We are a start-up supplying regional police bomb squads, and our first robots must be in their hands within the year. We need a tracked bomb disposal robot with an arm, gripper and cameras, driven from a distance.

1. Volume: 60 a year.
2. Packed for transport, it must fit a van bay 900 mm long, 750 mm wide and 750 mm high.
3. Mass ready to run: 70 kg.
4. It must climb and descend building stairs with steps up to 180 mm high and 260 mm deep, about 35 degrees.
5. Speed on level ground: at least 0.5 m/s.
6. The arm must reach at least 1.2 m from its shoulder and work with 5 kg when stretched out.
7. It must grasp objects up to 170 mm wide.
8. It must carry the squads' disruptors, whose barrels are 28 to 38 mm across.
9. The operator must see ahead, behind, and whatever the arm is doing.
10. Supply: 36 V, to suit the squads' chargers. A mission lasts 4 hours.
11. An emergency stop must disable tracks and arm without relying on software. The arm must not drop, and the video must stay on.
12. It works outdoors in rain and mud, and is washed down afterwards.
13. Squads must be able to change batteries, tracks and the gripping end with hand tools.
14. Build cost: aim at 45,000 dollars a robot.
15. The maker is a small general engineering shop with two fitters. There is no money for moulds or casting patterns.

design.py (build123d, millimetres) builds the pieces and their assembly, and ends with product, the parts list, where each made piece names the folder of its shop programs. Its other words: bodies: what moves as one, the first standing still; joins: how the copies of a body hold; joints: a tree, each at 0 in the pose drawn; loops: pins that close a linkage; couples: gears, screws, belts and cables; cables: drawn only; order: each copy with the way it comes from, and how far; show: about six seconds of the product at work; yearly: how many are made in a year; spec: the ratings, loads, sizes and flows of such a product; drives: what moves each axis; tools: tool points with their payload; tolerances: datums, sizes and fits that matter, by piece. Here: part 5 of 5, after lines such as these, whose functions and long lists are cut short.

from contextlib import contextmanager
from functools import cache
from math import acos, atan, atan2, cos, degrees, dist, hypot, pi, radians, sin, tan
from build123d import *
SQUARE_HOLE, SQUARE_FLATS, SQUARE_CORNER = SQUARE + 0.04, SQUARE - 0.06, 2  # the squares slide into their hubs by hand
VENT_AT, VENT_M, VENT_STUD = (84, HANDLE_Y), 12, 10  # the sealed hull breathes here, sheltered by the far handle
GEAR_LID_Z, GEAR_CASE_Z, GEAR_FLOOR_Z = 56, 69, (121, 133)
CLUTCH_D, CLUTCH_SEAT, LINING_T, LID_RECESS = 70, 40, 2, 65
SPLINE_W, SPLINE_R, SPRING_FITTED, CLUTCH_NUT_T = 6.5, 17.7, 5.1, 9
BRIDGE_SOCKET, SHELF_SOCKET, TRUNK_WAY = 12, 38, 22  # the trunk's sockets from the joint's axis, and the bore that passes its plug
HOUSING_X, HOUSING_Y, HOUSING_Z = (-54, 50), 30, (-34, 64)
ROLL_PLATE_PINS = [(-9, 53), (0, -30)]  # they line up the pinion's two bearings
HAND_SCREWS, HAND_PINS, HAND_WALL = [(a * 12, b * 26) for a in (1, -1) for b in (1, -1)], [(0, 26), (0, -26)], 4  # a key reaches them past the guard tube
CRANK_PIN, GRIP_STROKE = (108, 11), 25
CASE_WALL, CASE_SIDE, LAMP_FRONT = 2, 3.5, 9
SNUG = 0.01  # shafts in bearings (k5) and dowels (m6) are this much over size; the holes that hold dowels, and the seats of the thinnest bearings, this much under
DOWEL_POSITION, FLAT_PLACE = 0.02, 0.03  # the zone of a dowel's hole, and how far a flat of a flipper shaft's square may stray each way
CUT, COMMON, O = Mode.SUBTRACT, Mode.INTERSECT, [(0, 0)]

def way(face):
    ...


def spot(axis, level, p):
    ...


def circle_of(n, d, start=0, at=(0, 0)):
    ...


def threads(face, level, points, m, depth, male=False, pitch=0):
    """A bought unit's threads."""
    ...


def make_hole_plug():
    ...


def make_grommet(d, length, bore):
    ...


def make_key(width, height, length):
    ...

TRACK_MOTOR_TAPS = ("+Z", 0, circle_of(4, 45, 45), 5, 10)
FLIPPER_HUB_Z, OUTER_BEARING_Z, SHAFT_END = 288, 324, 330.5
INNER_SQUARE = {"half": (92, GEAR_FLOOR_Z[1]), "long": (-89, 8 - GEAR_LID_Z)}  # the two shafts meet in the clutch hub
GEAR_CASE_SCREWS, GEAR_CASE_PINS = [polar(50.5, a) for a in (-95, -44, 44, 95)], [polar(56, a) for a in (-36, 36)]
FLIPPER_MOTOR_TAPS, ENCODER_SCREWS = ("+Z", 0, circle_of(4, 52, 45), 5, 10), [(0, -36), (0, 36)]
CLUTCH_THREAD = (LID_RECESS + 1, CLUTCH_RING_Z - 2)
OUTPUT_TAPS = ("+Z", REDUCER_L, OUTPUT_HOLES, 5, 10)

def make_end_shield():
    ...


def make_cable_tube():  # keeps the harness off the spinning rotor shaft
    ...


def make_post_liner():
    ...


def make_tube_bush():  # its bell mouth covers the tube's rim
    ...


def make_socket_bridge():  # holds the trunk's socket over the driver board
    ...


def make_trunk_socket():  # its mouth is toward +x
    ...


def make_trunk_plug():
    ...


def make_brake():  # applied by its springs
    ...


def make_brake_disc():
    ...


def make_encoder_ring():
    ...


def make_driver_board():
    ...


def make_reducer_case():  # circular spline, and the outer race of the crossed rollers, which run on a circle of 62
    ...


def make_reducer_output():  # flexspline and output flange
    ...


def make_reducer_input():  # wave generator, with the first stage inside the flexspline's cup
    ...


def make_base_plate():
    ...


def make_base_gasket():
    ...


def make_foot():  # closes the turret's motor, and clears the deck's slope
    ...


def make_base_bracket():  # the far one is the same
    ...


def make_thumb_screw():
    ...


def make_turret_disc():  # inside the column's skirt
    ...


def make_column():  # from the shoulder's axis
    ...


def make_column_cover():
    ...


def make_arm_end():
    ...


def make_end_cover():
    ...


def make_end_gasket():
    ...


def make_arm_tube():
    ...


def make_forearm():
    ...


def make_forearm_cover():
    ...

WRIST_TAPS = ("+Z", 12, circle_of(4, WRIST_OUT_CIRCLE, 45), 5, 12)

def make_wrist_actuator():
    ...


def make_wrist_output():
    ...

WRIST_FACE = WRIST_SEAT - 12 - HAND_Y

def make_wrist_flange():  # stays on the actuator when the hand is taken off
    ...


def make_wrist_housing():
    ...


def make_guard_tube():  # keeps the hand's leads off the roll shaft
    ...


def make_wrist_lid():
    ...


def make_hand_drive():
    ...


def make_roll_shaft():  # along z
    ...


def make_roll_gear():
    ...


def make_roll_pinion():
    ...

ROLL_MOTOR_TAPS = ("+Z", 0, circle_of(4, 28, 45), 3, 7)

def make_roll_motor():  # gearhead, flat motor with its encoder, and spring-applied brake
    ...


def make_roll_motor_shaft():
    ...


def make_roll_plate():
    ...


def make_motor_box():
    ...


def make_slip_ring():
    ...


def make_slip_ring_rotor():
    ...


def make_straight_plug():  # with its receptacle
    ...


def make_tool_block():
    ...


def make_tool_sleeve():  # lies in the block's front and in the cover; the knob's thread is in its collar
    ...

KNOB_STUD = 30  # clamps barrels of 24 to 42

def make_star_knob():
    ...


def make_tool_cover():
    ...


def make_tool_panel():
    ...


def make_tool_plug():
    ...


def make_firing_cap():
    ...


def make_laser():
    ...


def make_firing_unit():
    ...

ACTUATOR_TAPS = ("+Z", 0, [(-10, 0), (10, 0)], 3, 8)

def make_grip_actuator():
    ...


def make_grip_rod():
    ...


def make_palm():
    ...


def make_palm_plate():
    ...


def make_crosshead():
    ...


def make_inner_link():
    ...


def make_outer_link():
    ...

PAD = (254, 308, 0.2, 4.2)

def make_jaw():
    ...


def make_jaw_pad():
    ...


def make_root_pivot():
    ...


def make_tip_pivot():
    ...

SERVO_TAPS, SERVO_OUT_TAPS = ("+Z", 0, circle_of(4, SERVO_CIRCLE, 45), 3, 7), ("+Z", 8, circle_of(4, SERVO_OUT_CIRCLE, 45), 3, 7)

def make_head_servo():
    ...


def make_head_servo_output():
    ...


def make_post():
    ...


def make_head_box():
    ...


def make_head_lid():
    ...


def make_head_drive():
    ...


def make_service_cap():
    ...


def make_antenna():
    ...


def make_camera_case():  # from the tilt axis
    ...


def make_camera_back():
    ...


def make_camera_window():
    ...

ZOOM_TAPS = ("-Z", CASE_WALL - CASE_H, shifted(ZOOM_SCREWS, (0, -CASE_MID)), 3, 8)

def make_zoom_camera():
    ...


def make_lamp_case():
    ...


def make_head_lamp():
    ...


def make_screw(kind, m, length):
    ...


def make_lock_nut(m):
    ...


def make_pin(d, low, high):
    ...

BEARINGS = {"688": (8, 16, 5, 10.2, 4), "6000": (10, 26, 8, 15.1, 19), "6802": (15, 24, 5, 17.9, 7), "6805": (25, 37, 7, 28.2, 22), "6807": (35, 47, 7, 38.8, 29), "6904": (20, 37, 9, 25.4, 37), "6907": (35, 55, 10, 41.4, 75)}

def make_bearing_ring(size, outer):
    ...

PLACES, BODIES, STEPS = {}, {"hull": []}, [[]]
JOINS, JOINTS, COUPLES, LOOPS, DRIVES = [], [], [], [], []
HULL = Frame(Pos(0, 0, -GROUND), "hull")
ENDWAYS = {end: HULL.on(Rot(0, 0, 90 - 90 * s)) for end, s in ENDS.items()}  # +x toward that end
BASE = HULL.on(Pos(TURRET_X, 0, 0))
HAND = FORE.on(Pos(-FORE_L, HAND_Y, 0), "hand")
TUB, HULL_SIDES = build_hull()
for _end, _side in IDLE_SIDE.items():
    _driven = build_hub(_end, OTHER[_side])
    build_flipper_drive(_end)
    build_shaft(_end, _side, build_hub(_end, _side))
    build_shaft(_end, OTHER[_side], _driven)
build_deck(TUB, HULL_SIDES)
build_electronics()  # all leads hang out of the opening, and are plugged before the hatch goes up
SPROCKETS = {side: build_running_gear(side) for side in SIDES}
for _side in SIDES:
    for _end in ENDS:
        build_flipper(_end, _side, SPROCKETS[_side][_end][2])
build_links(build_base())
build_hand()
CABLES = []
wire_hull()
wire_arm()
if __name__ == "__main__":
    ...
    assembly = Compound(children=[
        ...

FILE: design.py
        *[at * make_end_shield() for at in PLACES["End shield"]],  # End shield
        *[at * make_brake() for at in PLACES["Brake"]],  # Brake
        *[at * make_brake_disc() for at in PLACES["Brake disc"]],  # Brake disc
        *[at * make_encoder_ring() for at in PLACES["Encoder ring"]],  # Encoder ring
        *[at * make_driver_board() for at in PLACES["Driver board"]],  # Driver board
        *[at * make_reducer_case() for at in PLACES["Reducer case"]],  # Reducer case
        *[at * make_reducer_output() for at in PLACES["Reducer output"]],  # Reducer output
        *[at * make_reducer_input() for at in PLACES["Reducer input"]],  # Reducer input
        *[at * make_cable_tube() for at in PLACES["Cable tube"]],  # Cable tube
        *[at * make_tube_bush() for at in PLACES["Tube bush"]],  # Tube bush
        *[at * make_base_gasket() for at in PLACES["Base gasket"]],  # Base gasket
        *[at * make_socket_bridge() for at in PLACES["Socket bridge"]],  # Socket bridge
        *[at * make_trunk_socket() for at in PLACES["Trunk socket"]],  # Trunk socket
        *[at * make_trunk_plug() for at in PLACES["Trunk plug"]],  # Trunk plug
        *[at * make_base_plate() for at in PLACES["Base plate"]],  # Base plate
        *[at * make_foot() for at in PLACES["Foot"]],  # Foot
        *[at * make_base_bracket() for at in PLACES["Base bracket"]],  # Base bracket
        *[at * make_thumb_screw() for at in PLACES["Thumb screw"]],  # Thumb screw
        *[at * make_turret_disc() for at in PLACES["Turret disc"]],  # Turret disc
        *[at * make_grommet(TRUNK_WAY, 8, 19.5) for at in PLACES["Turret grommet"]],  # Turret grommet
        *[at * make_column() for at in PLACES["Column"]],  # Column
        *[at * make_column_cover() for at in PLACES["Column cover"]],  # Column cover
        *[at * make_arm_tube() for at in PLACES["Arm tube"]],  # Arm tube
        *[at * make_arm_end() for at in PLACES["Arm end"]],  # Arm end
        *[at * make_forearm() for at in PLACES["Forearm"]],  # Forearm
        *[at * make_wrist_actuator() for at in PLACES["Wrist actuator"]],  # Wrist actuator
        *[at * make_wrist_output() for at in PLACES["Wrist output"]],  # Wrist output
        *[at * make_forearm_cover() for at in PLACES["Forearm cover"]],  # Forearm cover
        *[at * make_head_box() for at in PLACES["Head box"]],  # Head box
        *[at * make_head_servo() for at in PLACES["Head servo"]],  # Head servo
        *[at * make_head_servo_output() for at in PLACES["Head servo output"]],  # Head servo output
        *[at * make_head_lid() for at in PLACES["Head lid"]],  # Head lid
        *[at * make_head_drive() for at in PLACES["Head drive"]],  # Head drive
        *[at * make_service_cap() for at in PLACES["Service cap"]],  # Service cap
        *[at * make_antenna() for at in PLACES["Antenna"]],  # Antenna
        *[at * make_post() for at in PLACES["Post"]],  # Post
        *[at * make_post_liner() for at in PLACES["Post liner"]],  # Post liner
        *[at * make_camera_case() for at in PLACES["Camera case"]],  # Camera case
        *[at * make_grommet(7, CASE_SIDE, 4) for at in PLACES["Camera grommet"]],  # Camera grommet
        *[at * make_grommet(6, CASE_WALL, 3) for at in PLACES["Lamp grommet"]],  # Lamp grommet
        *[at * make_zoom_camera() for at in PLACES["Zoom camera"]],  # Zoom camera
        *[at * make_camera_back() for at in PLACES["Camera back"]],  # Camera back
        *[at * make_camera_window() for at in PLACES["Camera window"]],  # Camera window
        *[at * make_lamp_case() for at in PLACES["Lamp case"]],  # Lamp case
        *[at * make_head_lamp() for at in PLACES["Head lamp"]],  # Head lamp
        *[at * make_end_gasket() for at in PLACES["End gasket"]],  # End gasket
        *[at * make_end_cover() for at in PLACES["End cover"]],  # End cover
        *[at * make_wrist_flange() for at in PLACES["Wrist flange"]],  # Wrist flange
        *[at * make_wrist_housing() for at in PLACES["Wrist housing"]],  # Wrist housing
        *[at * make_grommet(12, WRIST_FACE - HOUSING_Y + HAND_WALL, 10) for at in PLACES["Hand grommet"]],  # Hand grommet
        *[at * make_guard_tube() for at in PLACES["Guard tube"]],  # Guard tube
        *[at * make_hole_plug() for at in PLACES["Hole plug"]],  # Hole plug
        *[at * make_palm() for at in PLACES["Palm"]],  # Palm
        *[at * make_grip_actuator() for at in PLACES["Grip actuator"]],  # Grip actuator
        *[at * make_grip_rod() for at in PLACES["Grip rod"]],  # Grip rod
        *[at * make_roll_shaft() for at in PLACES["Roll shaft"]],  # Roll shaft
        *[at * make_crosshead() for at in PLACES["Crosshead"]],  # Crosshead
        *[at * make_pin(5 + SNUG, -10, 10) for at in PLACES["Crank pin"]],  # Crank pin
        *[at * make_jaw() for at in PLACES["Jaw"]],  # Jaw
        *[at * make_jaw_pad() for at in PLACES["Jaw pad"]],  # Jaw pad
        *[at * make_inner_link() for at in PLACES["Inner link"]],  # Inner link
        *[at * make_outer_link() for at in PLACES["Outer link"]],  # Outer link
        *[at * make_tip_pivot() for at in PLACES["Tip pivot"]],  # Tip pivot
        *[at * make_lock_nut(4) for at in PLACES["Lock nut"]],  # Lock nut
        *[at * make_palm_plate() for at in PLACES["Palm plate"]],  # Palm plate
        *[at * make_root_pivot() for at in PLACES["Root pivot"]],  # Root pivot
        *[at * make_roll_gear() for at in PLACES["Roll gear"]],  # Roll gear
        *[at * make_grommet(8, 8, 4.9) for at in PLACES["Gear grommet"]],  # Gear grommet
        *[at * make_roll_plate() for at in PLACES["Roll plate"]],  # Roll plate
        *[at * make_roll_motor() for at in PLACES["Roll motor"]],  # Roll motor
        *[at * make_roll_motor_shaft() for at in PLACES["Roll motor shaft"]],  # Roll motor shaft
        *[at * make_grommet(8, 11, 6) for at in PLACES["Wrist grommet"]],  # Wrist grommet
        *[at * make_key(3, 3, 14) for at in PLACES["Roll key"]],  # Roll key
        *[at * make_roll_pinion() for at in PLACES["Roll pinion"]],  # Roll pinion
        *[at * make_slip_ring() for at in PLACES["Slip ring"]],  # Slip ring
        *[at * make_slip_ring_rotor() for at in PLACES["Slip ring rotor"]],  # Slip ring rotor
        *[at * make_motor_box() for at in PLACES["Motor box"]],  # Motor box
        *[at * make_straight_plug() for at in PLACES["Straight plug"]],  # Straight plug
        *[at * make_hand_drive() for at in PLACES["Hand drive"]],  # Hand drive
        *[at * make_wrist_lid() for at in PLACES["Wrist lid"]],  # Wrist lid
        *[at * make_tool_block() for at in PLACES["Tool block"]],  # Tool block
        *[at * make_tool_sleeve() for at in PLACES["Tool sleeve"]],  # Tool sleeve
        *[at * make_star_knob() for at in PLACES["Star knob"]],  # Star knob
        *[at * make_tool_panel() for at in PLACES["Tool panel"]],  # Tool panel
        *[at * make_tool_plug() for at in PLACES["Tool plug"]],  # Tool plug
        *[at * make_firing_cap() for at in PLACES["Firing cap"]],  # Firing cap
        *[at * make_laser() for at in PLACES["Laser"]],  # Laser
        *[at * make_firing_unit() for at in PLACES["Firing unit"]],  # Firing unit
        *[at * make_tool_cover() for at in PLACES["Tool cover"]],  # Tool cover
        *[at * make_bearing_ring("688", True) for at in PLACES["Bearing 688 outer"]],  # Bearing 688 outer
        *[at * make_bearing_ring("688", False) for at in PLACES["Bearing 688 inner"]],  # Bearing 688 inner
        *[at * make_bearing_ring("6904", True) for at in PLACES["Bearing 6904 outer"]],  # Bearing 6904 outer
        *[at * make_bearing_ring("6904", False) for at in PLACES["Bearing 6904 inner"]],  # Bearing 6904 inner
        *[at * make_bearing_ring("6805", True) for at in PLACES["Bearing 6805 outer"]],  # Bearing 6805 outer
        *[at * make_bearing_ring("6805", False) for at in PLACES["Bearing 6805 inner"]],  # Bearing 6805 inner
        *[at * make_bearing_ring("6907", True) for at in PLACES["Bearing 6907 outer"]],  # Bearing 6907 outer
        *[at * make_bearing_ring("6907", False) for at in PLACES["Bearing 6907 inner"]],  # Bearing 6907 inner
        *[at * make_bearing_ring("6000", True) for at in PLACES["Bearing 6000 outer"]],  # Bearing 6000 outer
        *[at * make_bearing_ring("6000", False) for at in PLACES["Bearing 6000 inner"]],  # Bearing 6000 inner
        *[at * make_bearing_ring("6802", True) for at in PLACES["Bearing 6802 outer"]],  # Bearing 6802 outer
        *[at * make_bearing_ring("6802", False) for at in PLACES["Bearing 6802 inner"]],  # Bearing 6802 inner
        *[at * make_bearing_ring("6807", True) for at in PLACES["Bearing 6807 outer"]],  # Bearing 6807 outer
        *[at * make_bearing_ring("6807", False) for at in PLACES["Bearing 6807 inner"]],  # Bearing 6807 inner
        *[at * make_screw("Button", 3, 10) for at in PLACES["Button screw M3x10"]],  # Button screw M3x10
        *[at * make_screw("Cap", 3, 12) for at in PLACES["Cap screw M3x12"]],  # Cap screw M3x12
        *[at * make_screw("Button", 5, 12) for at in PLACES["Button screw M5x12"]],  # Button screw M5x12
        *[at * make_screw("Cap", 5, 12) for at in PLACES["Cap screw M5x12"]],  # Cap screw M5x12
        *[at * make_screw("Set", 5, 8) for at in PLACES["Set screw M5x8"]],  # Set screw M5x8
        *[at * make_screw("Set", 5, 6) for at in PLACES["Set screw M5x6"]],  # Set screw M5x6
        *[at * make_screw("Cap", 5, 45) for at in PLACES["Cap screw M5x45"]],  # Cap screw M5x45
        *[at * make_screw("Button", 4, 8) for at in PLACES["Button screw M4x8"]],  # Button screw M4x8
        *[at * make_screw("Button", 3, 6) for at in PLACES["Button screw M3x6"]],  # Button screw M3x6
        *[at * make_screw("Button", 4, 12) for at in PLACES["Button screw M4x12"]],  # Button screw M4x12
        *[at * make_screw("Cap", 6, 16) for at in PLACES["Cap screw M6x16"]],  # Cap screw M6x16
        *[at * make_screw("Cap", 4, 14) for at in PLACES["Cap screw M4x14"]],  # Cap screw M4x14
        *[at * make_screw("Cap", 4, 10) for at in PLACES["Cap screw M4x10"]],  # Cap screw M4x10
        *[at * make_screw("Button", 4, 16) for at in PLACES["Button screw M4x16"]],  # Button screw M4x16
        *[at * make_screw("Cap", 5, 10) for at in PLACES["Cap screw M5x10"]],  # Cap screw M5x10
        *[at * make_screw("Cap", 5, 60) for at in PLACES["Cap screw M5x60"]],  # Cap screw M5x60
        *[at * make_screw("Cap", 5, 80) for at in PLACES["Cap screw M5x80"]],  # Cap screw M5x80
        *[at * make_screw("Cap", 6, 45) for at in PLACES["Cap screw M6x45"]],  # Cap screw M6x45
        *[at * make_screw("Cap", 3, 10) for at in PLACES["Cap screw M3x10"]],  # Cap screw M3x10
        *[at * make_screw("Cap", 3, 30) for at in PLACES["Cap screw M3x30"]],  # Cap screw M3x30
        *[at * make_screw("Cap", 3, 35) for at in PLACES["Cap screw M3x35"]],  # Cap screw M3x35
        *[at * make_screw("Cap", 4, 12) for at in PLACES["Cap screw M4x12"]],  # Cap screw M4x12
        *[at * make_screw("Cap", 5, 20) for at in PLACES["Cap screw M5x20"]],  # Cap screw M5x20
        *[at * make_screw("Button", 5, 16) for at in PLACES["Button screw M5x16"]],  # Button screw M5x16
        *[at * make_screw("Button", 5, 10) for at in PLACES["Button screw M5x10"]],  # Button screw M5x10
        *[at * make_screw("Cap", 5, 14) for at in PLACES["Cap screw M5x14"]],  # Cap screw M5x14
        *[at * make_screw("Button", 3, 8) for at in PLACES["Button screw M3x8"]],  # Button screw M3x8
        *[at * make_screw("Cap", 3, 20) for at in PLACES["Cap screw M3x20"]],  # Cap screw M3x20
        *[at * make_screw("Cap", 3, 25) for at in PLACES["Cap screw M3x25"]],  # Cap screw M3x25
        *[at * make_screw("Set", 4, 5) for at in PLACES["Set screw M4x5"]],  # Set screw M4x5
        *[at * make_screw("Cap", 5, 16) for at in PLACES["Cap screw M5x16"]],  # Cap screw M5x16
        *[at * make_screw("Cap", 4, 16) for at in PLACES["Cap screw M4x16"]],  # Cap screw M4x16
        *[at * make_screw("Cap", 4, 55) for at in PLACES["Cap screw M4x55"]],  # Cap screw M4x55
        *[at * make_screw("Cap", 5, 25) for at in PLACES["Cap screw M5x25"]],  # Cap screw M5x25
        *[at * make_screw("Cap", 6, 25) for at in PLACES["Cap screw M6x25"]],  # Cap screw M6x25
        *[at * make_screw("Cap", 6, 30) for at in PLACES["Cap screw M6x30"]],  # Cap screw M6x30
        *[at * make_screw("Button", 3, 4) for at in PLACES["Button screw M3x4"]],  # Button screw M3x4
        *[at * make_screw("Button", 4, 10) for at in PLACES["Button screw M4x10"]],  # Button screw M4x10
        *[at * make_screw("Button", 5, 8) for at in PLACES["Button screw M5x8"]],  # Button screw M5x8
        *[at * make_screw("Button", 6, 8) for at in PLACES["Button screw M6x8"]],  # Button screw M6x8
        *[at * make_screw("Hex", 8, 20) for at in PLACES["Hex screw M8x20"]],  # Hex screw M8x20
    ])

AL, SHEET_AL, STRONG_AL, STEEL, STAINLESS, POM = "aluminium 6061-T6", "aluminium 5052-H32", "aluminium 7075-T6", "alloy steel 42CrMo4", "stainless steel 303", "acetal (POM)"
BLUE, BLACK, BRIGHT, DARK, OLIVE, TAN = "#0a6fd6 paint", "#26272a paint", "aluminium", "#232326 plastic", "#4b5530 paint", "#cdb98a plastic"
MADE = [
    (AL, BLUE, ["Left side", "Right side", "Bearer", "Arm base", "Base cap", "Base bracket", "Column", "Arm end", "Forearm"]),
    (SHEET_AL, BLUE, ["Tub", "Deck", "Hatch", "Column cover", "Forearm cover"]),
    ("aluminium 6063-T6", BLUE, ["Arm tube"]),
    ("aluminium 6063-T6", BRIGHT, ["Handle tube", "Cable tube", "Guard tube"]),
    (AL, BLACK, ["End panel", "Eye case", "Speaker case", "Carrier", "Bogie beam", "Strut", "Strut block", "Tower", "Tower block", "Flipper frame", "Slider", "Base plate", "Foot", "Mount rail", "Turret ring",
                 "Wrist flange", "Wrist housing", "Roll plate", "Motor box", "Tool block", "Tool panel", "Palm", "Palm plate", "Post", "Head box", "Head lid", "Service cap", "Camera case", "Camera back", "Lamp case"]),
    (STRONG_AL, BLACK, ["Inner link", "Outer link", "Jaw", "Roll shaft"]),
    (SHEET_AL, BLACK, ["Mud flap", "Wrist lid", "Tool cover", "Slider cover", "End cover"]),
    (SHEET_AL, BRIGHT, ["Beam tab"]),
    (AL, BRIGHT, ["Bogie rail", "Motor bracket", "Gear case", "Gear lid", "Turret disc", "Motor can", "End shield", "Socket bridge", "Tool sleeve", "Long spacer", "Short spacer"]),
    (STRONG_AL, BRIGHT, ["Hollow hub", "Crosshead"]),
    (STEEL, "blackened steel", ["Hub gear", "Track pinion", "Flipper gear", "Flipper pinion", "Clutch hub", "Rotor shaft", "Roll gear", "Roll pinion"]),
    (STEEL, "zinc steel", ["Flipper hub", "Half shaft", "Long shaft"]),
    ("steel C45", "blackened steel", ["Pressure ring"]),
    (STAINLESS, "stainless steel", ["Axle", "Axle cap", "Hub cap", "Tension nut", "Thumb screw"]),
    ("phosphor bronze", "bronze", ["Bush", "Outer plate"]),
    (POM, DARK, ["Sprocket", "Outer wheel", "Tip wheel", "Road wheel", "Guide rail", "Handle end"]),
    (POM, TAN, ["Skid"]),
    ("acrylic", "clear", ["Lamp window", "Eye window", "Camera window"]),
    ("rubber NR", "#cdb98a rubber", ["Jaw pad"]),
    ("foam", "black rubber", ["Hatch gasket"]),
    ("FR4", "green plastic", ["Driver board", "Power board"]),
    ("spring steel", "steel", ["Inner plate"]),
    ("card", TAN, ["Base gasket", "End gasket"]),  # oiled gasket board
]
PIECES = {name: {"folder": name.lower().replace(" ", "_"), "material": material, "finish": finish} for material, finish, names in MADE for name in names}
PIECES["Thumb screw"]["threads"] = threads("+Z", -22, O, 6, 14, True)
PIECES["Clutch hub"]["threads"] = threads("+Z", CLUTCH_THREAD[1], O, CLUTCH_SEAT, CLUTCH_THREAD[1] - CLUTCH_THREAD[0], True, 1.5)
PIECES["Road cap"] = {**PIECES["Axle cap"], "finish": "blackened steel"}


def buy(what, finish, material, grams, **more):
    """grams: the weight of each piece of the unit, by name."""
    for name, weight in grams.items():
        PIECES[name] = {"bought": what, "finish": finish, "material": material, "grams": weight, **({"threads": more[name]} if name in more else {})}


def stud(m, length, pitch=0):
    return threads("+Z", 0, O, m, length, True, pitch)


buy("corded rubber track belt with cleats and guide rib, 60 wide, 145 teeth", "#2e2f33 rubber", "rubber", {"Main belt": 1200})
buy("corded rubber track belt with cleats and guide rib, 60 wide, 82 teeth", "#2e2f33 rubber", "rubber", {"Flipper belt": 670})
buy("brushless motor 56 mm, 36 V 250 W, 3000 rpm, on a 35:1 gearhead of 40 Nm, with brake and encoder", "black paint", "steel", {"Track motor": 1900, "Track motor shaft": 58}, **{"Track motor": threads(*TRACK_MOTOR_TAPS)})
buy("brushless motor 56 mm, 36 V 100 W, on a 62 mm gearhead 308:1 of 50 Nm, 75 Nm peak, with brake and encoder", "steel", "steel", {"Flipper motor": 2050, "Flipper motor shaft": 60}, **{"Flipper motor": threads(*FLIPPER_MOTOR_TAPS)})
buy("absolute magnetic ring encoder 48 mm, bore 28, 14 bit", "black plastic", "plastic", {"Flipper encoder": 18, "Flipper encoder ring": 10})
buy("sintered bronze friction lining 40 x 70 x 2", "bronze", "sintered bronze", {"Clutch lining": 34})
buy("disc spring DIN 2093, 70 x 40.5 x 4", "blackened steel", "spring steel", {"Disc spring": 80})
buy("self-locking shaft nut KM8, M40 x 1.5", "steel", "steel", {"Clutch nut": 85}, **{"Clutch nut": threads("+Z", CLUTCH_NUT_T, O, CLUTCH_SEAT, CLUTCH_NUT_T, False, 1.5)})
buy("circlip DIN 471, 35 x 1.5", "blackened steel", "spring steel", {"Hub circlip": 4})
buy("circlip DIN 472, 37 x 1.5", "stainless steel", "stainless spring steel 301", {"Shaft circlip": 3.7})
PIECES["Hub circlip"]["flexible"] = PIECES["Shaft circlip"]["flexible"] = True  # pliers spring them into their grooves
buy("brushless motor 36 mm, 36 V 15 W, on a 400:1 gearhead of 6 Nm, 9 Nm peak, with brake, encoder and a shaft 8 x 33", "steel", "steel", {"Roll motor": 300, "Roll motor shaft": 16}, **{"Roll motor": threads(*ROLL_MOTOR_TAPS)})
# The reducer is built to order: a size 25 component set of 160:1 and its output bearing in a case without a flange, behind a planetary stage of 4:1
buy("two-stage strain wave reducer size 25, 640:1, 140 Nm, 229 Nm peak, hollow, sealed, with output encoder and crossed-roller bearing for a tilt of 156 Nm, 468 Nm standing", "steel", "steel", {"Reducer case": 870, "Reducer output": 360, "Reducer input": 210}, **{"Reducer output": threads(*OUTPUT_TAPS)})
buy("frameless brushless motor 52 mm, 36 V 75 W, 1600 rpm, 0.45 Nm at 2.6 A, 0.7 Nm peak, with thermistor", "copper", "steel", {"Stator": 125, "Rotor": 42})
buy("spring-applied brake 48 mm, 36 V 4 W, 0.6 Nm, with a non-magnetic disc", "steel", "steel", {"Brake": 62, "Brake disc": 12})
buy("ring magnet NdFeB N42SH 15 x 30 x 3, magnetised across its diameter", "steel", "NdFeB", {"Encoder ring": 12})
buy("keyed flat crimp socket with strain relief, 2 poles of 15 A and 7 of 2 A", "black plastic", "PA66", {"Trunk socket": 2})
buy("keyed flat crimp plug with strain relief and friction lock, 2 poles of 15 A and 7 of 2 A", "black plastic", "PA66", {"Trunk plug": 2})
buy("push-on end bush with bell mouth for a tube of 10", "white plastic", "PA66", {"Tube bush": 0.2})
buy("rubber cable sleeve 7 x 6, 6.5 long", "black rubber", "rubber EPDM", {"Post liner": 0.1})
buy("sleeved grommet for a hole of 12", "black rubber", "rubber EPDM", {"Hand grommet": 0.7})
buy("hollow strain wave servo actuator size 17, 36 V 30 W, 100:1, with brake, encoder and drive", "steel", "steel", {"Wrist actuator": 520, "Wrist output": 130}, **{"Wrist output": threads(*WRIST_TAPS)})
buy("hollow geared servo actuator 40 mm, 12 V 6 W, 2.4 Nm, with encoder and slip ring", "steel", "steel", {"Head servo": 150, "Head servo output": 25}, **{"Head servo": threads(*SERVO_TAPS), "Head servo output": threads(*SERVO_OUT_TAPS)})
buy("self-locking lead screw actuator 28 mm, 36 V 20 W, 1100 N, stroke 25, with encoder", "steel", "steel", {"Grip actuator": 210, "Grip rod": 20}, **{"Grip actuator": threads(*ACTUATOR_TAPS), "Grip rod": threads("+Z", 17, O, 6, 6, True)})
buy("flanged capsule slip ring 12.5 mm, 8 ways of 2 A", "black plastic", "plastic", {"Slip ring": 8, "Slip ring rotor": 2})
buy("lithium-ion battery pack 36 V 10 Ah with 30 A fuse, thermistor and a protection circuit for use in parallel", "#1c1d20 plastic", "ABS", {"Battery": 2300})
buy("keyed right-angle battery plug, 2 + 3 poles, 35 A", "#8a8560 paint", "aluminium", {"Battery plug": 35})
buy("sealed circular jam-nut receptacle, 10 poles, two of 23 A", "#8a8560 paint", "aluminium", {"Socket": 22}, Socket=stud(16, 7, 1) + threads("+Z", 18, O, 22, 12, True, 1))
buy("circular right-angle plug, 10 poles, two of 23 A", OLIVE, "aluminium", {"Angle plug": 70}, **{"Angle plug": threads("+Z", 18, O, 22, 12, False, 1)})
buy("circular plug and square-flange receptacle, 6 poles, 5 A", "#8a8560 paint", "aluminium", {"Straight plug": 32})
buy("push-pull plug and receptacle M10, 4 poles", "steel", "brass", {"Tool plug": 14}, **{"Tool plug": stud(10, 9, 0.75)})
buy("firing terminal M10 with safety cap", "red plastic", "plastic", {"Firing cap": 8}, **{"Firing cap": stud(10, 9, 0.75)})
buy("aiming laser module M10, 5 mW", "black paint", "brass", {"Laser": 12}, Laser=stud(10, 9, 0.75))
buy("isolated two-command firing unit 12 V", "black plastic", "plastic", {"Firing unit": 45})
for _name, _m in (("Gland", 20), ("Arm gland", 16)):
    buy(f"cable gland M{_m} x 1.5 with its sealing ring", "black plastic", "PA6", {_name: _m / 2}, **{_name: stud(_m, 8, 1.5)})
    buy(f"lock nut M{_m} x 1.5", "steel", "brass", {f"{_name} nut": _m / 5}, **{f"{_name} nut": threads("+Z", 3, O, _m, 3, False, 1.5)})
buy(f"membrane vent M{VENT_M} x 1.5 with its O-ring, IP68, 1.6 l/min at 70 mbar", "black plastic", "PA6", {"Vent": 2}, Vent=stud(VENT_M, VENT_STUD, 1.5))
buy(f"lock nut M{VENT_M} x 1.5", "steel", "brass", {"Vent nut": 2.4}, **{"Vent nut": threads("+Z", 3, O, VENT_M, 3, False, 1.5)})
buy("panel nut M16 x 1", "steel", "brass", {"Panel nut": 3}, **{"Panel nut": threads("+Z", 3, O, 16, 3, False, 1)})
buy("sealed emergency stop button M16, 2 break contacts, 36 V 2 A", "red plastic", "plastic", {"Stop button": 25}, **{"Stop button": stud(16, 8, 1)})
buy(f"sealed safety radio receiver 12 V 2 W, 2 safety contacts of 2 A, with antenna inside, outlet M{VENT_M} x 1.5 with its O-ring, and hand-held stop sender", "black plastic", "plastic", {"Stop receiver": 120}, **{"Stop receiver": stud(VENT_M, VENT_STUD, 1.5)})
buy("sealed rotary main switch M22, 48 V DC 100 A", "black plastic", "plastic", {"Main switch": 85}, **{"Main switch": threads("+Z", 7, O, 22, 10, True, 1)})
buy("panel nut M22 x 1", "steel", "brass", {"Switch nut": 4}, **{"Switch nut": threads("+Z", 3, O, 22, 3, False, 1)})
buy("sealed DC contactor 100 A, coil 12 V 2 W, with mirror contact", "black plastic", "plastic", {"Contactor": 150})
buy("aluminium-cased braking resistor 4.7 ohm 100 W, 500 W for 5 s, with thermal fuse", "aluminium", "aluminium", {"Brake resistor": 90})
buy("dual brushless servo drive 36 V, 2 x 25 A peak, 60 V at most, CAN, brake outputs, torque-off input", "black paint", "aluminium", {"Servo drive": 320})
buy("embedded computer 12 V 15 W with inertial sensor, network switch, CAN and audio", "aluminium", "aluminium", {"Computer": 420})
buy("two-axis brushless drive module 36 V 2 A, CAN, with brake output and 12 V output", "black plastic", "plastic", {"Hand drive": 30})
buy("radio, video encoder and servo interface module 36 V 12 W, with a 12 V 2 A output", "aluminium", "aluminium", {"Head drive": 90})
buy("wide-angle board camera 12 V 1 W", "black plastic", "plastic", {"Drive camera": 15})
buy("zoom block camera 12 V 4 W", "black paint", "plastic", {"Zoom camera": 220}, **{"Zoom camera": threads(*ZOOM_TAPS)})
buy("twin LED lamp module 12 V 3 W", "white plastic", "aluminium", {"Lamp module": 8})
buy("LED spot lamp 12 V 3 W", "steel", "aluminium", {"Head lamp": 22})
buy("waterproof speaker 8 ohm 2 W", "black plastic", "plastic", {"Speaker": 18})
buy("glass-fibre antenna 50 ohm, M12 x 1 port", "#d5d9d6 plastic", "plastic", {"Antenna": 35}, Antenna=stud(12, 6, 1))
buy("star knob screw 44 mm, M8, with a locking patch of nylon", "black plastic", "PA6", {"Star knob": 35}, **{"Star knob": threads("+Z", 5, O, 8, KNOB_STUD, True)})
buy("radial shaft seal 42 x 55 x 7", "black rubber", "rubber NBR", {"Shaft seal": 9})
buy("radial shaft seal 22 x 32 x 7", "black rubber", "rubber NBR", {"Inner seal": 4})
buy("O-ring 60 x 1.5", "black rubber", "rubber NBR", {"O ring": 0.4})
buy("O-ring 85 x 2", "black rubber", "rubber NBR", {"Turret seal": 1})
buy("self-adhesive closed-cell EPDM foam tape 8 x 1.5", "black rubber", "foam", {"Sealing tape": 1.5, "End tape": 0.8})
buy("shim ring 4.2 x 6 x 1", "stainless steel", "stainless steel", {"Seal spacer": 0.1})
buy("self-clinching blind nut M4 for a hole of 5.4", "stainless steel", "stainless steel", {"Clinch nut": 2}, **{"Clinch nut": threads("-Z", -1.4, O, 4, 7.4)})
buy("rubber blanking plug for a hole of 9.5", "black rubber", "rubber EPDM", {"Hole plug": 0.3})
buy("rubber grommet for a hole of 10", "black rubber", "rubber EPDM", {"Hull grommet": 0.2})
buy("rubber cable bush 10 x 8", "black rubber", "rubber EPDM", {"Plate grommet": 0.7})
buy("rubber cable bush 22 x 8", "black rubber", "rubber EPDM", {"Turret grommet": 0.8})
buy("rubber cable bush 8 x 8", "black rubber", "rubber EPDM", {"Gear grommet": 0.3})
buy("rubber grommet for a hole of 8", "black rubber", "rubber EPDM", {"Wrist grommet": 0.3})
buy("rubber grommet for a hole of 7", "black rubber", "rubber EPDM", {"Camera grommet": 0.2})
buy("rubber grommet for a hole of 6", "black rubber", "rubber EPDM", {"Lamp grommet": 0.1})
buy("parallel key DIN 6885 A 8 x 7 x 70", "stainless steel", "stainless steel", {"Sprocket key": 30})
buy("parallel key DIN 6885 A 6 x 6 x 20", "steel", "steel", {"Key": 5})
buy("parallel key DIN 6885 A 3 x 3 x 14", "steel", "steel", {"Roll key": 1})
buy("shoulder screw 5 x 30, M4", "stainless steel", "stainless steel", {"Root pivot": 6}, **{"Root pivot": threads("+Z", -30, O, 4, 6, True)})
buy("shoulder screw 5 x 22, M4", "stainless steel", "stainless steel", {"Tip pivot": 5}, **{"Tip pivot": threads("+Z", -22, O, 4, 6, True)})
for _name, _d, _length in (("Crank pin", 5, 20), ("Dowel 4x16", 4, 16), ("Dowel 5x12", 5, 12)):
    buy(f"dowel pin ISO 8734, {_d} m6 x {_length}", "steel", "steel", {_name: round(0.0062 * _d ** 2 * _length, 1)})
for _d, _length in ((4, 16), (5, 12)):
    buy(f"coiled spring pin ISO 8750, {_d} x {_length}", "blackened steel", "spring steel", {f"Spring pin {_d}x{_length}": round(0.0039 * _d ** 2 * _length, 1)})
for _size, (_bore, _d, _width, _, _grams) in BEARINGS.items():
    buy(f"sealed ball bearing {_size}-2RS, {_bore} x {_d} x {_width}", "steel", "steel", {f"Bearing {_size} outer": 0.65 * _grams, f"Bearing {_size} inner": 0.35 * _grams})
PIECES.update({name: {"bought": size} for name, size in (("Board spacer", "STANDOFF M3x10"), ("Unit stud", "STUD M4x12"), ("Lock nut", "ISO10511 M4"), ("Handle nut", "ISO7040 M6"), ("Long rod", "ROD M6x150"), ("Short rod", "ROD M6x100"))})
STANDARD = {"Cap": "ISO4762", "Button": "ISO7380", "Set": "ISO4026", "Hex": "ISO4017"}
# Screws are class 10.9 with zinc flake. They are set with thread locker, which also seals them; lids and covers lie on liquid gasket
# Both would craze acrylic: the windows and their screws are set in neutral silicone, at 0.1 Nm
PIECES.update({name: {"bought": f"{STANDARD[name.split()[0]]} {name.split()[2]}", "finish": "zinc steel"} for name in PLACES if name.split()[0] in STANDARD})


def dowel_holes(face, level, points):
    return [{"at": tuple(spot(face[1], level, p) - way(face) * 2), "position": DOWEL_POSITION} for p in points]


def square_flats(kind):
    middles = (sum(INNER_SQUARE[kind]) / 2, (FLIPPER_HUB_Z + SHAFT_END) / 2)
    return [{"at": (*p, z), "place": FLAT_PLACE} for z in middles for p in circle_of(4, SQUARE_FLATS)]


TOLERANCES = {
    "Gear case": dowel_holes("-Z", GEAR_CASE_Z, GEAR_CASE_PINS),
    "Gear lid": dowel_holes("+Z", GEAR_CASE_Z, GEAR_CASE_PINS),
    "Wrist flange": dowel_holes("-Y", HOUSING_Y, HAND_PINS),
    "Wrist housing": dowel_holes("+Y", HOUSING_Y, HAND_PINS) + dowel_holes("-X", HOUSING_X[0], ROLL_PLATE_PINS),
    "Roll plate": dowel_holes("+X", HOUSING_X[0], ROLL_PLATE_PINS),
    "Half shaft": square_flats("half"),
    "Long shaft": square_flats("long"),
}
REAMED_TOGETHER = [["Flipper hub", "Flipper frame"], ["Turret disc", "Column"]]  # their dowel holes, on the bench; they then stay a pair

product = {
    "name": "Tracked bomb disposal robot",
    "yearly": 60,
    "pieces": PIECES,
    "bodies": BODIES,
    "joins": JOINS,
    "joints": JOINTS,
    "couples": COUPLES,
    "loops": LOOPS,
    "drives": DRIVES,
    "tools": [{"on": "Jaw-1", "at": HAND.point(sum(PAD[:2]) / 2, 0, 0), "payload_kg": 5}],
    "tolerances": {"together": REAMED_TOGETHER, **{piece: {"features": features} for piece, features in TOLERANCES.items()}},
    "cables": CABLES,
    "order": STEPS[0],
    "show": [
        {"move": {"shoulder": 75, "elbow": 85, "front flippers": 35, "rear flippers": 25, "left rear hub": 200, "right front hub": 200}, "seconds": 1.5},
        {"move": {"wrist": 190, "turret": 25, "front flippers": 0, "rear flippers": 0, "grip": GRIP_STROKE}, "seconds": 1.2},
        {"move": {"pan": -25}, "seconds": 0.5},  # only once the jaws have passed the camera
        {"move": {"shoulder": 150, "elbow": 125, "wrist": 205, "turret": 0, "pan": 0, "tilt": -15, "roll": 90}, "seconds": 1.5},
        {"move": {"grip": 6}, "seconds": 0.6},
        {"move": {"shoulder": 100, "elbow": 110, "wrist": 185, "turret": -45, "tilt": 10, "left rear hub": 0, "right front hub": 0}, "seconds": 1.5},
    ],
    "spec": {"grams": 70000, "volts": 36, "run_hours": 4},
}
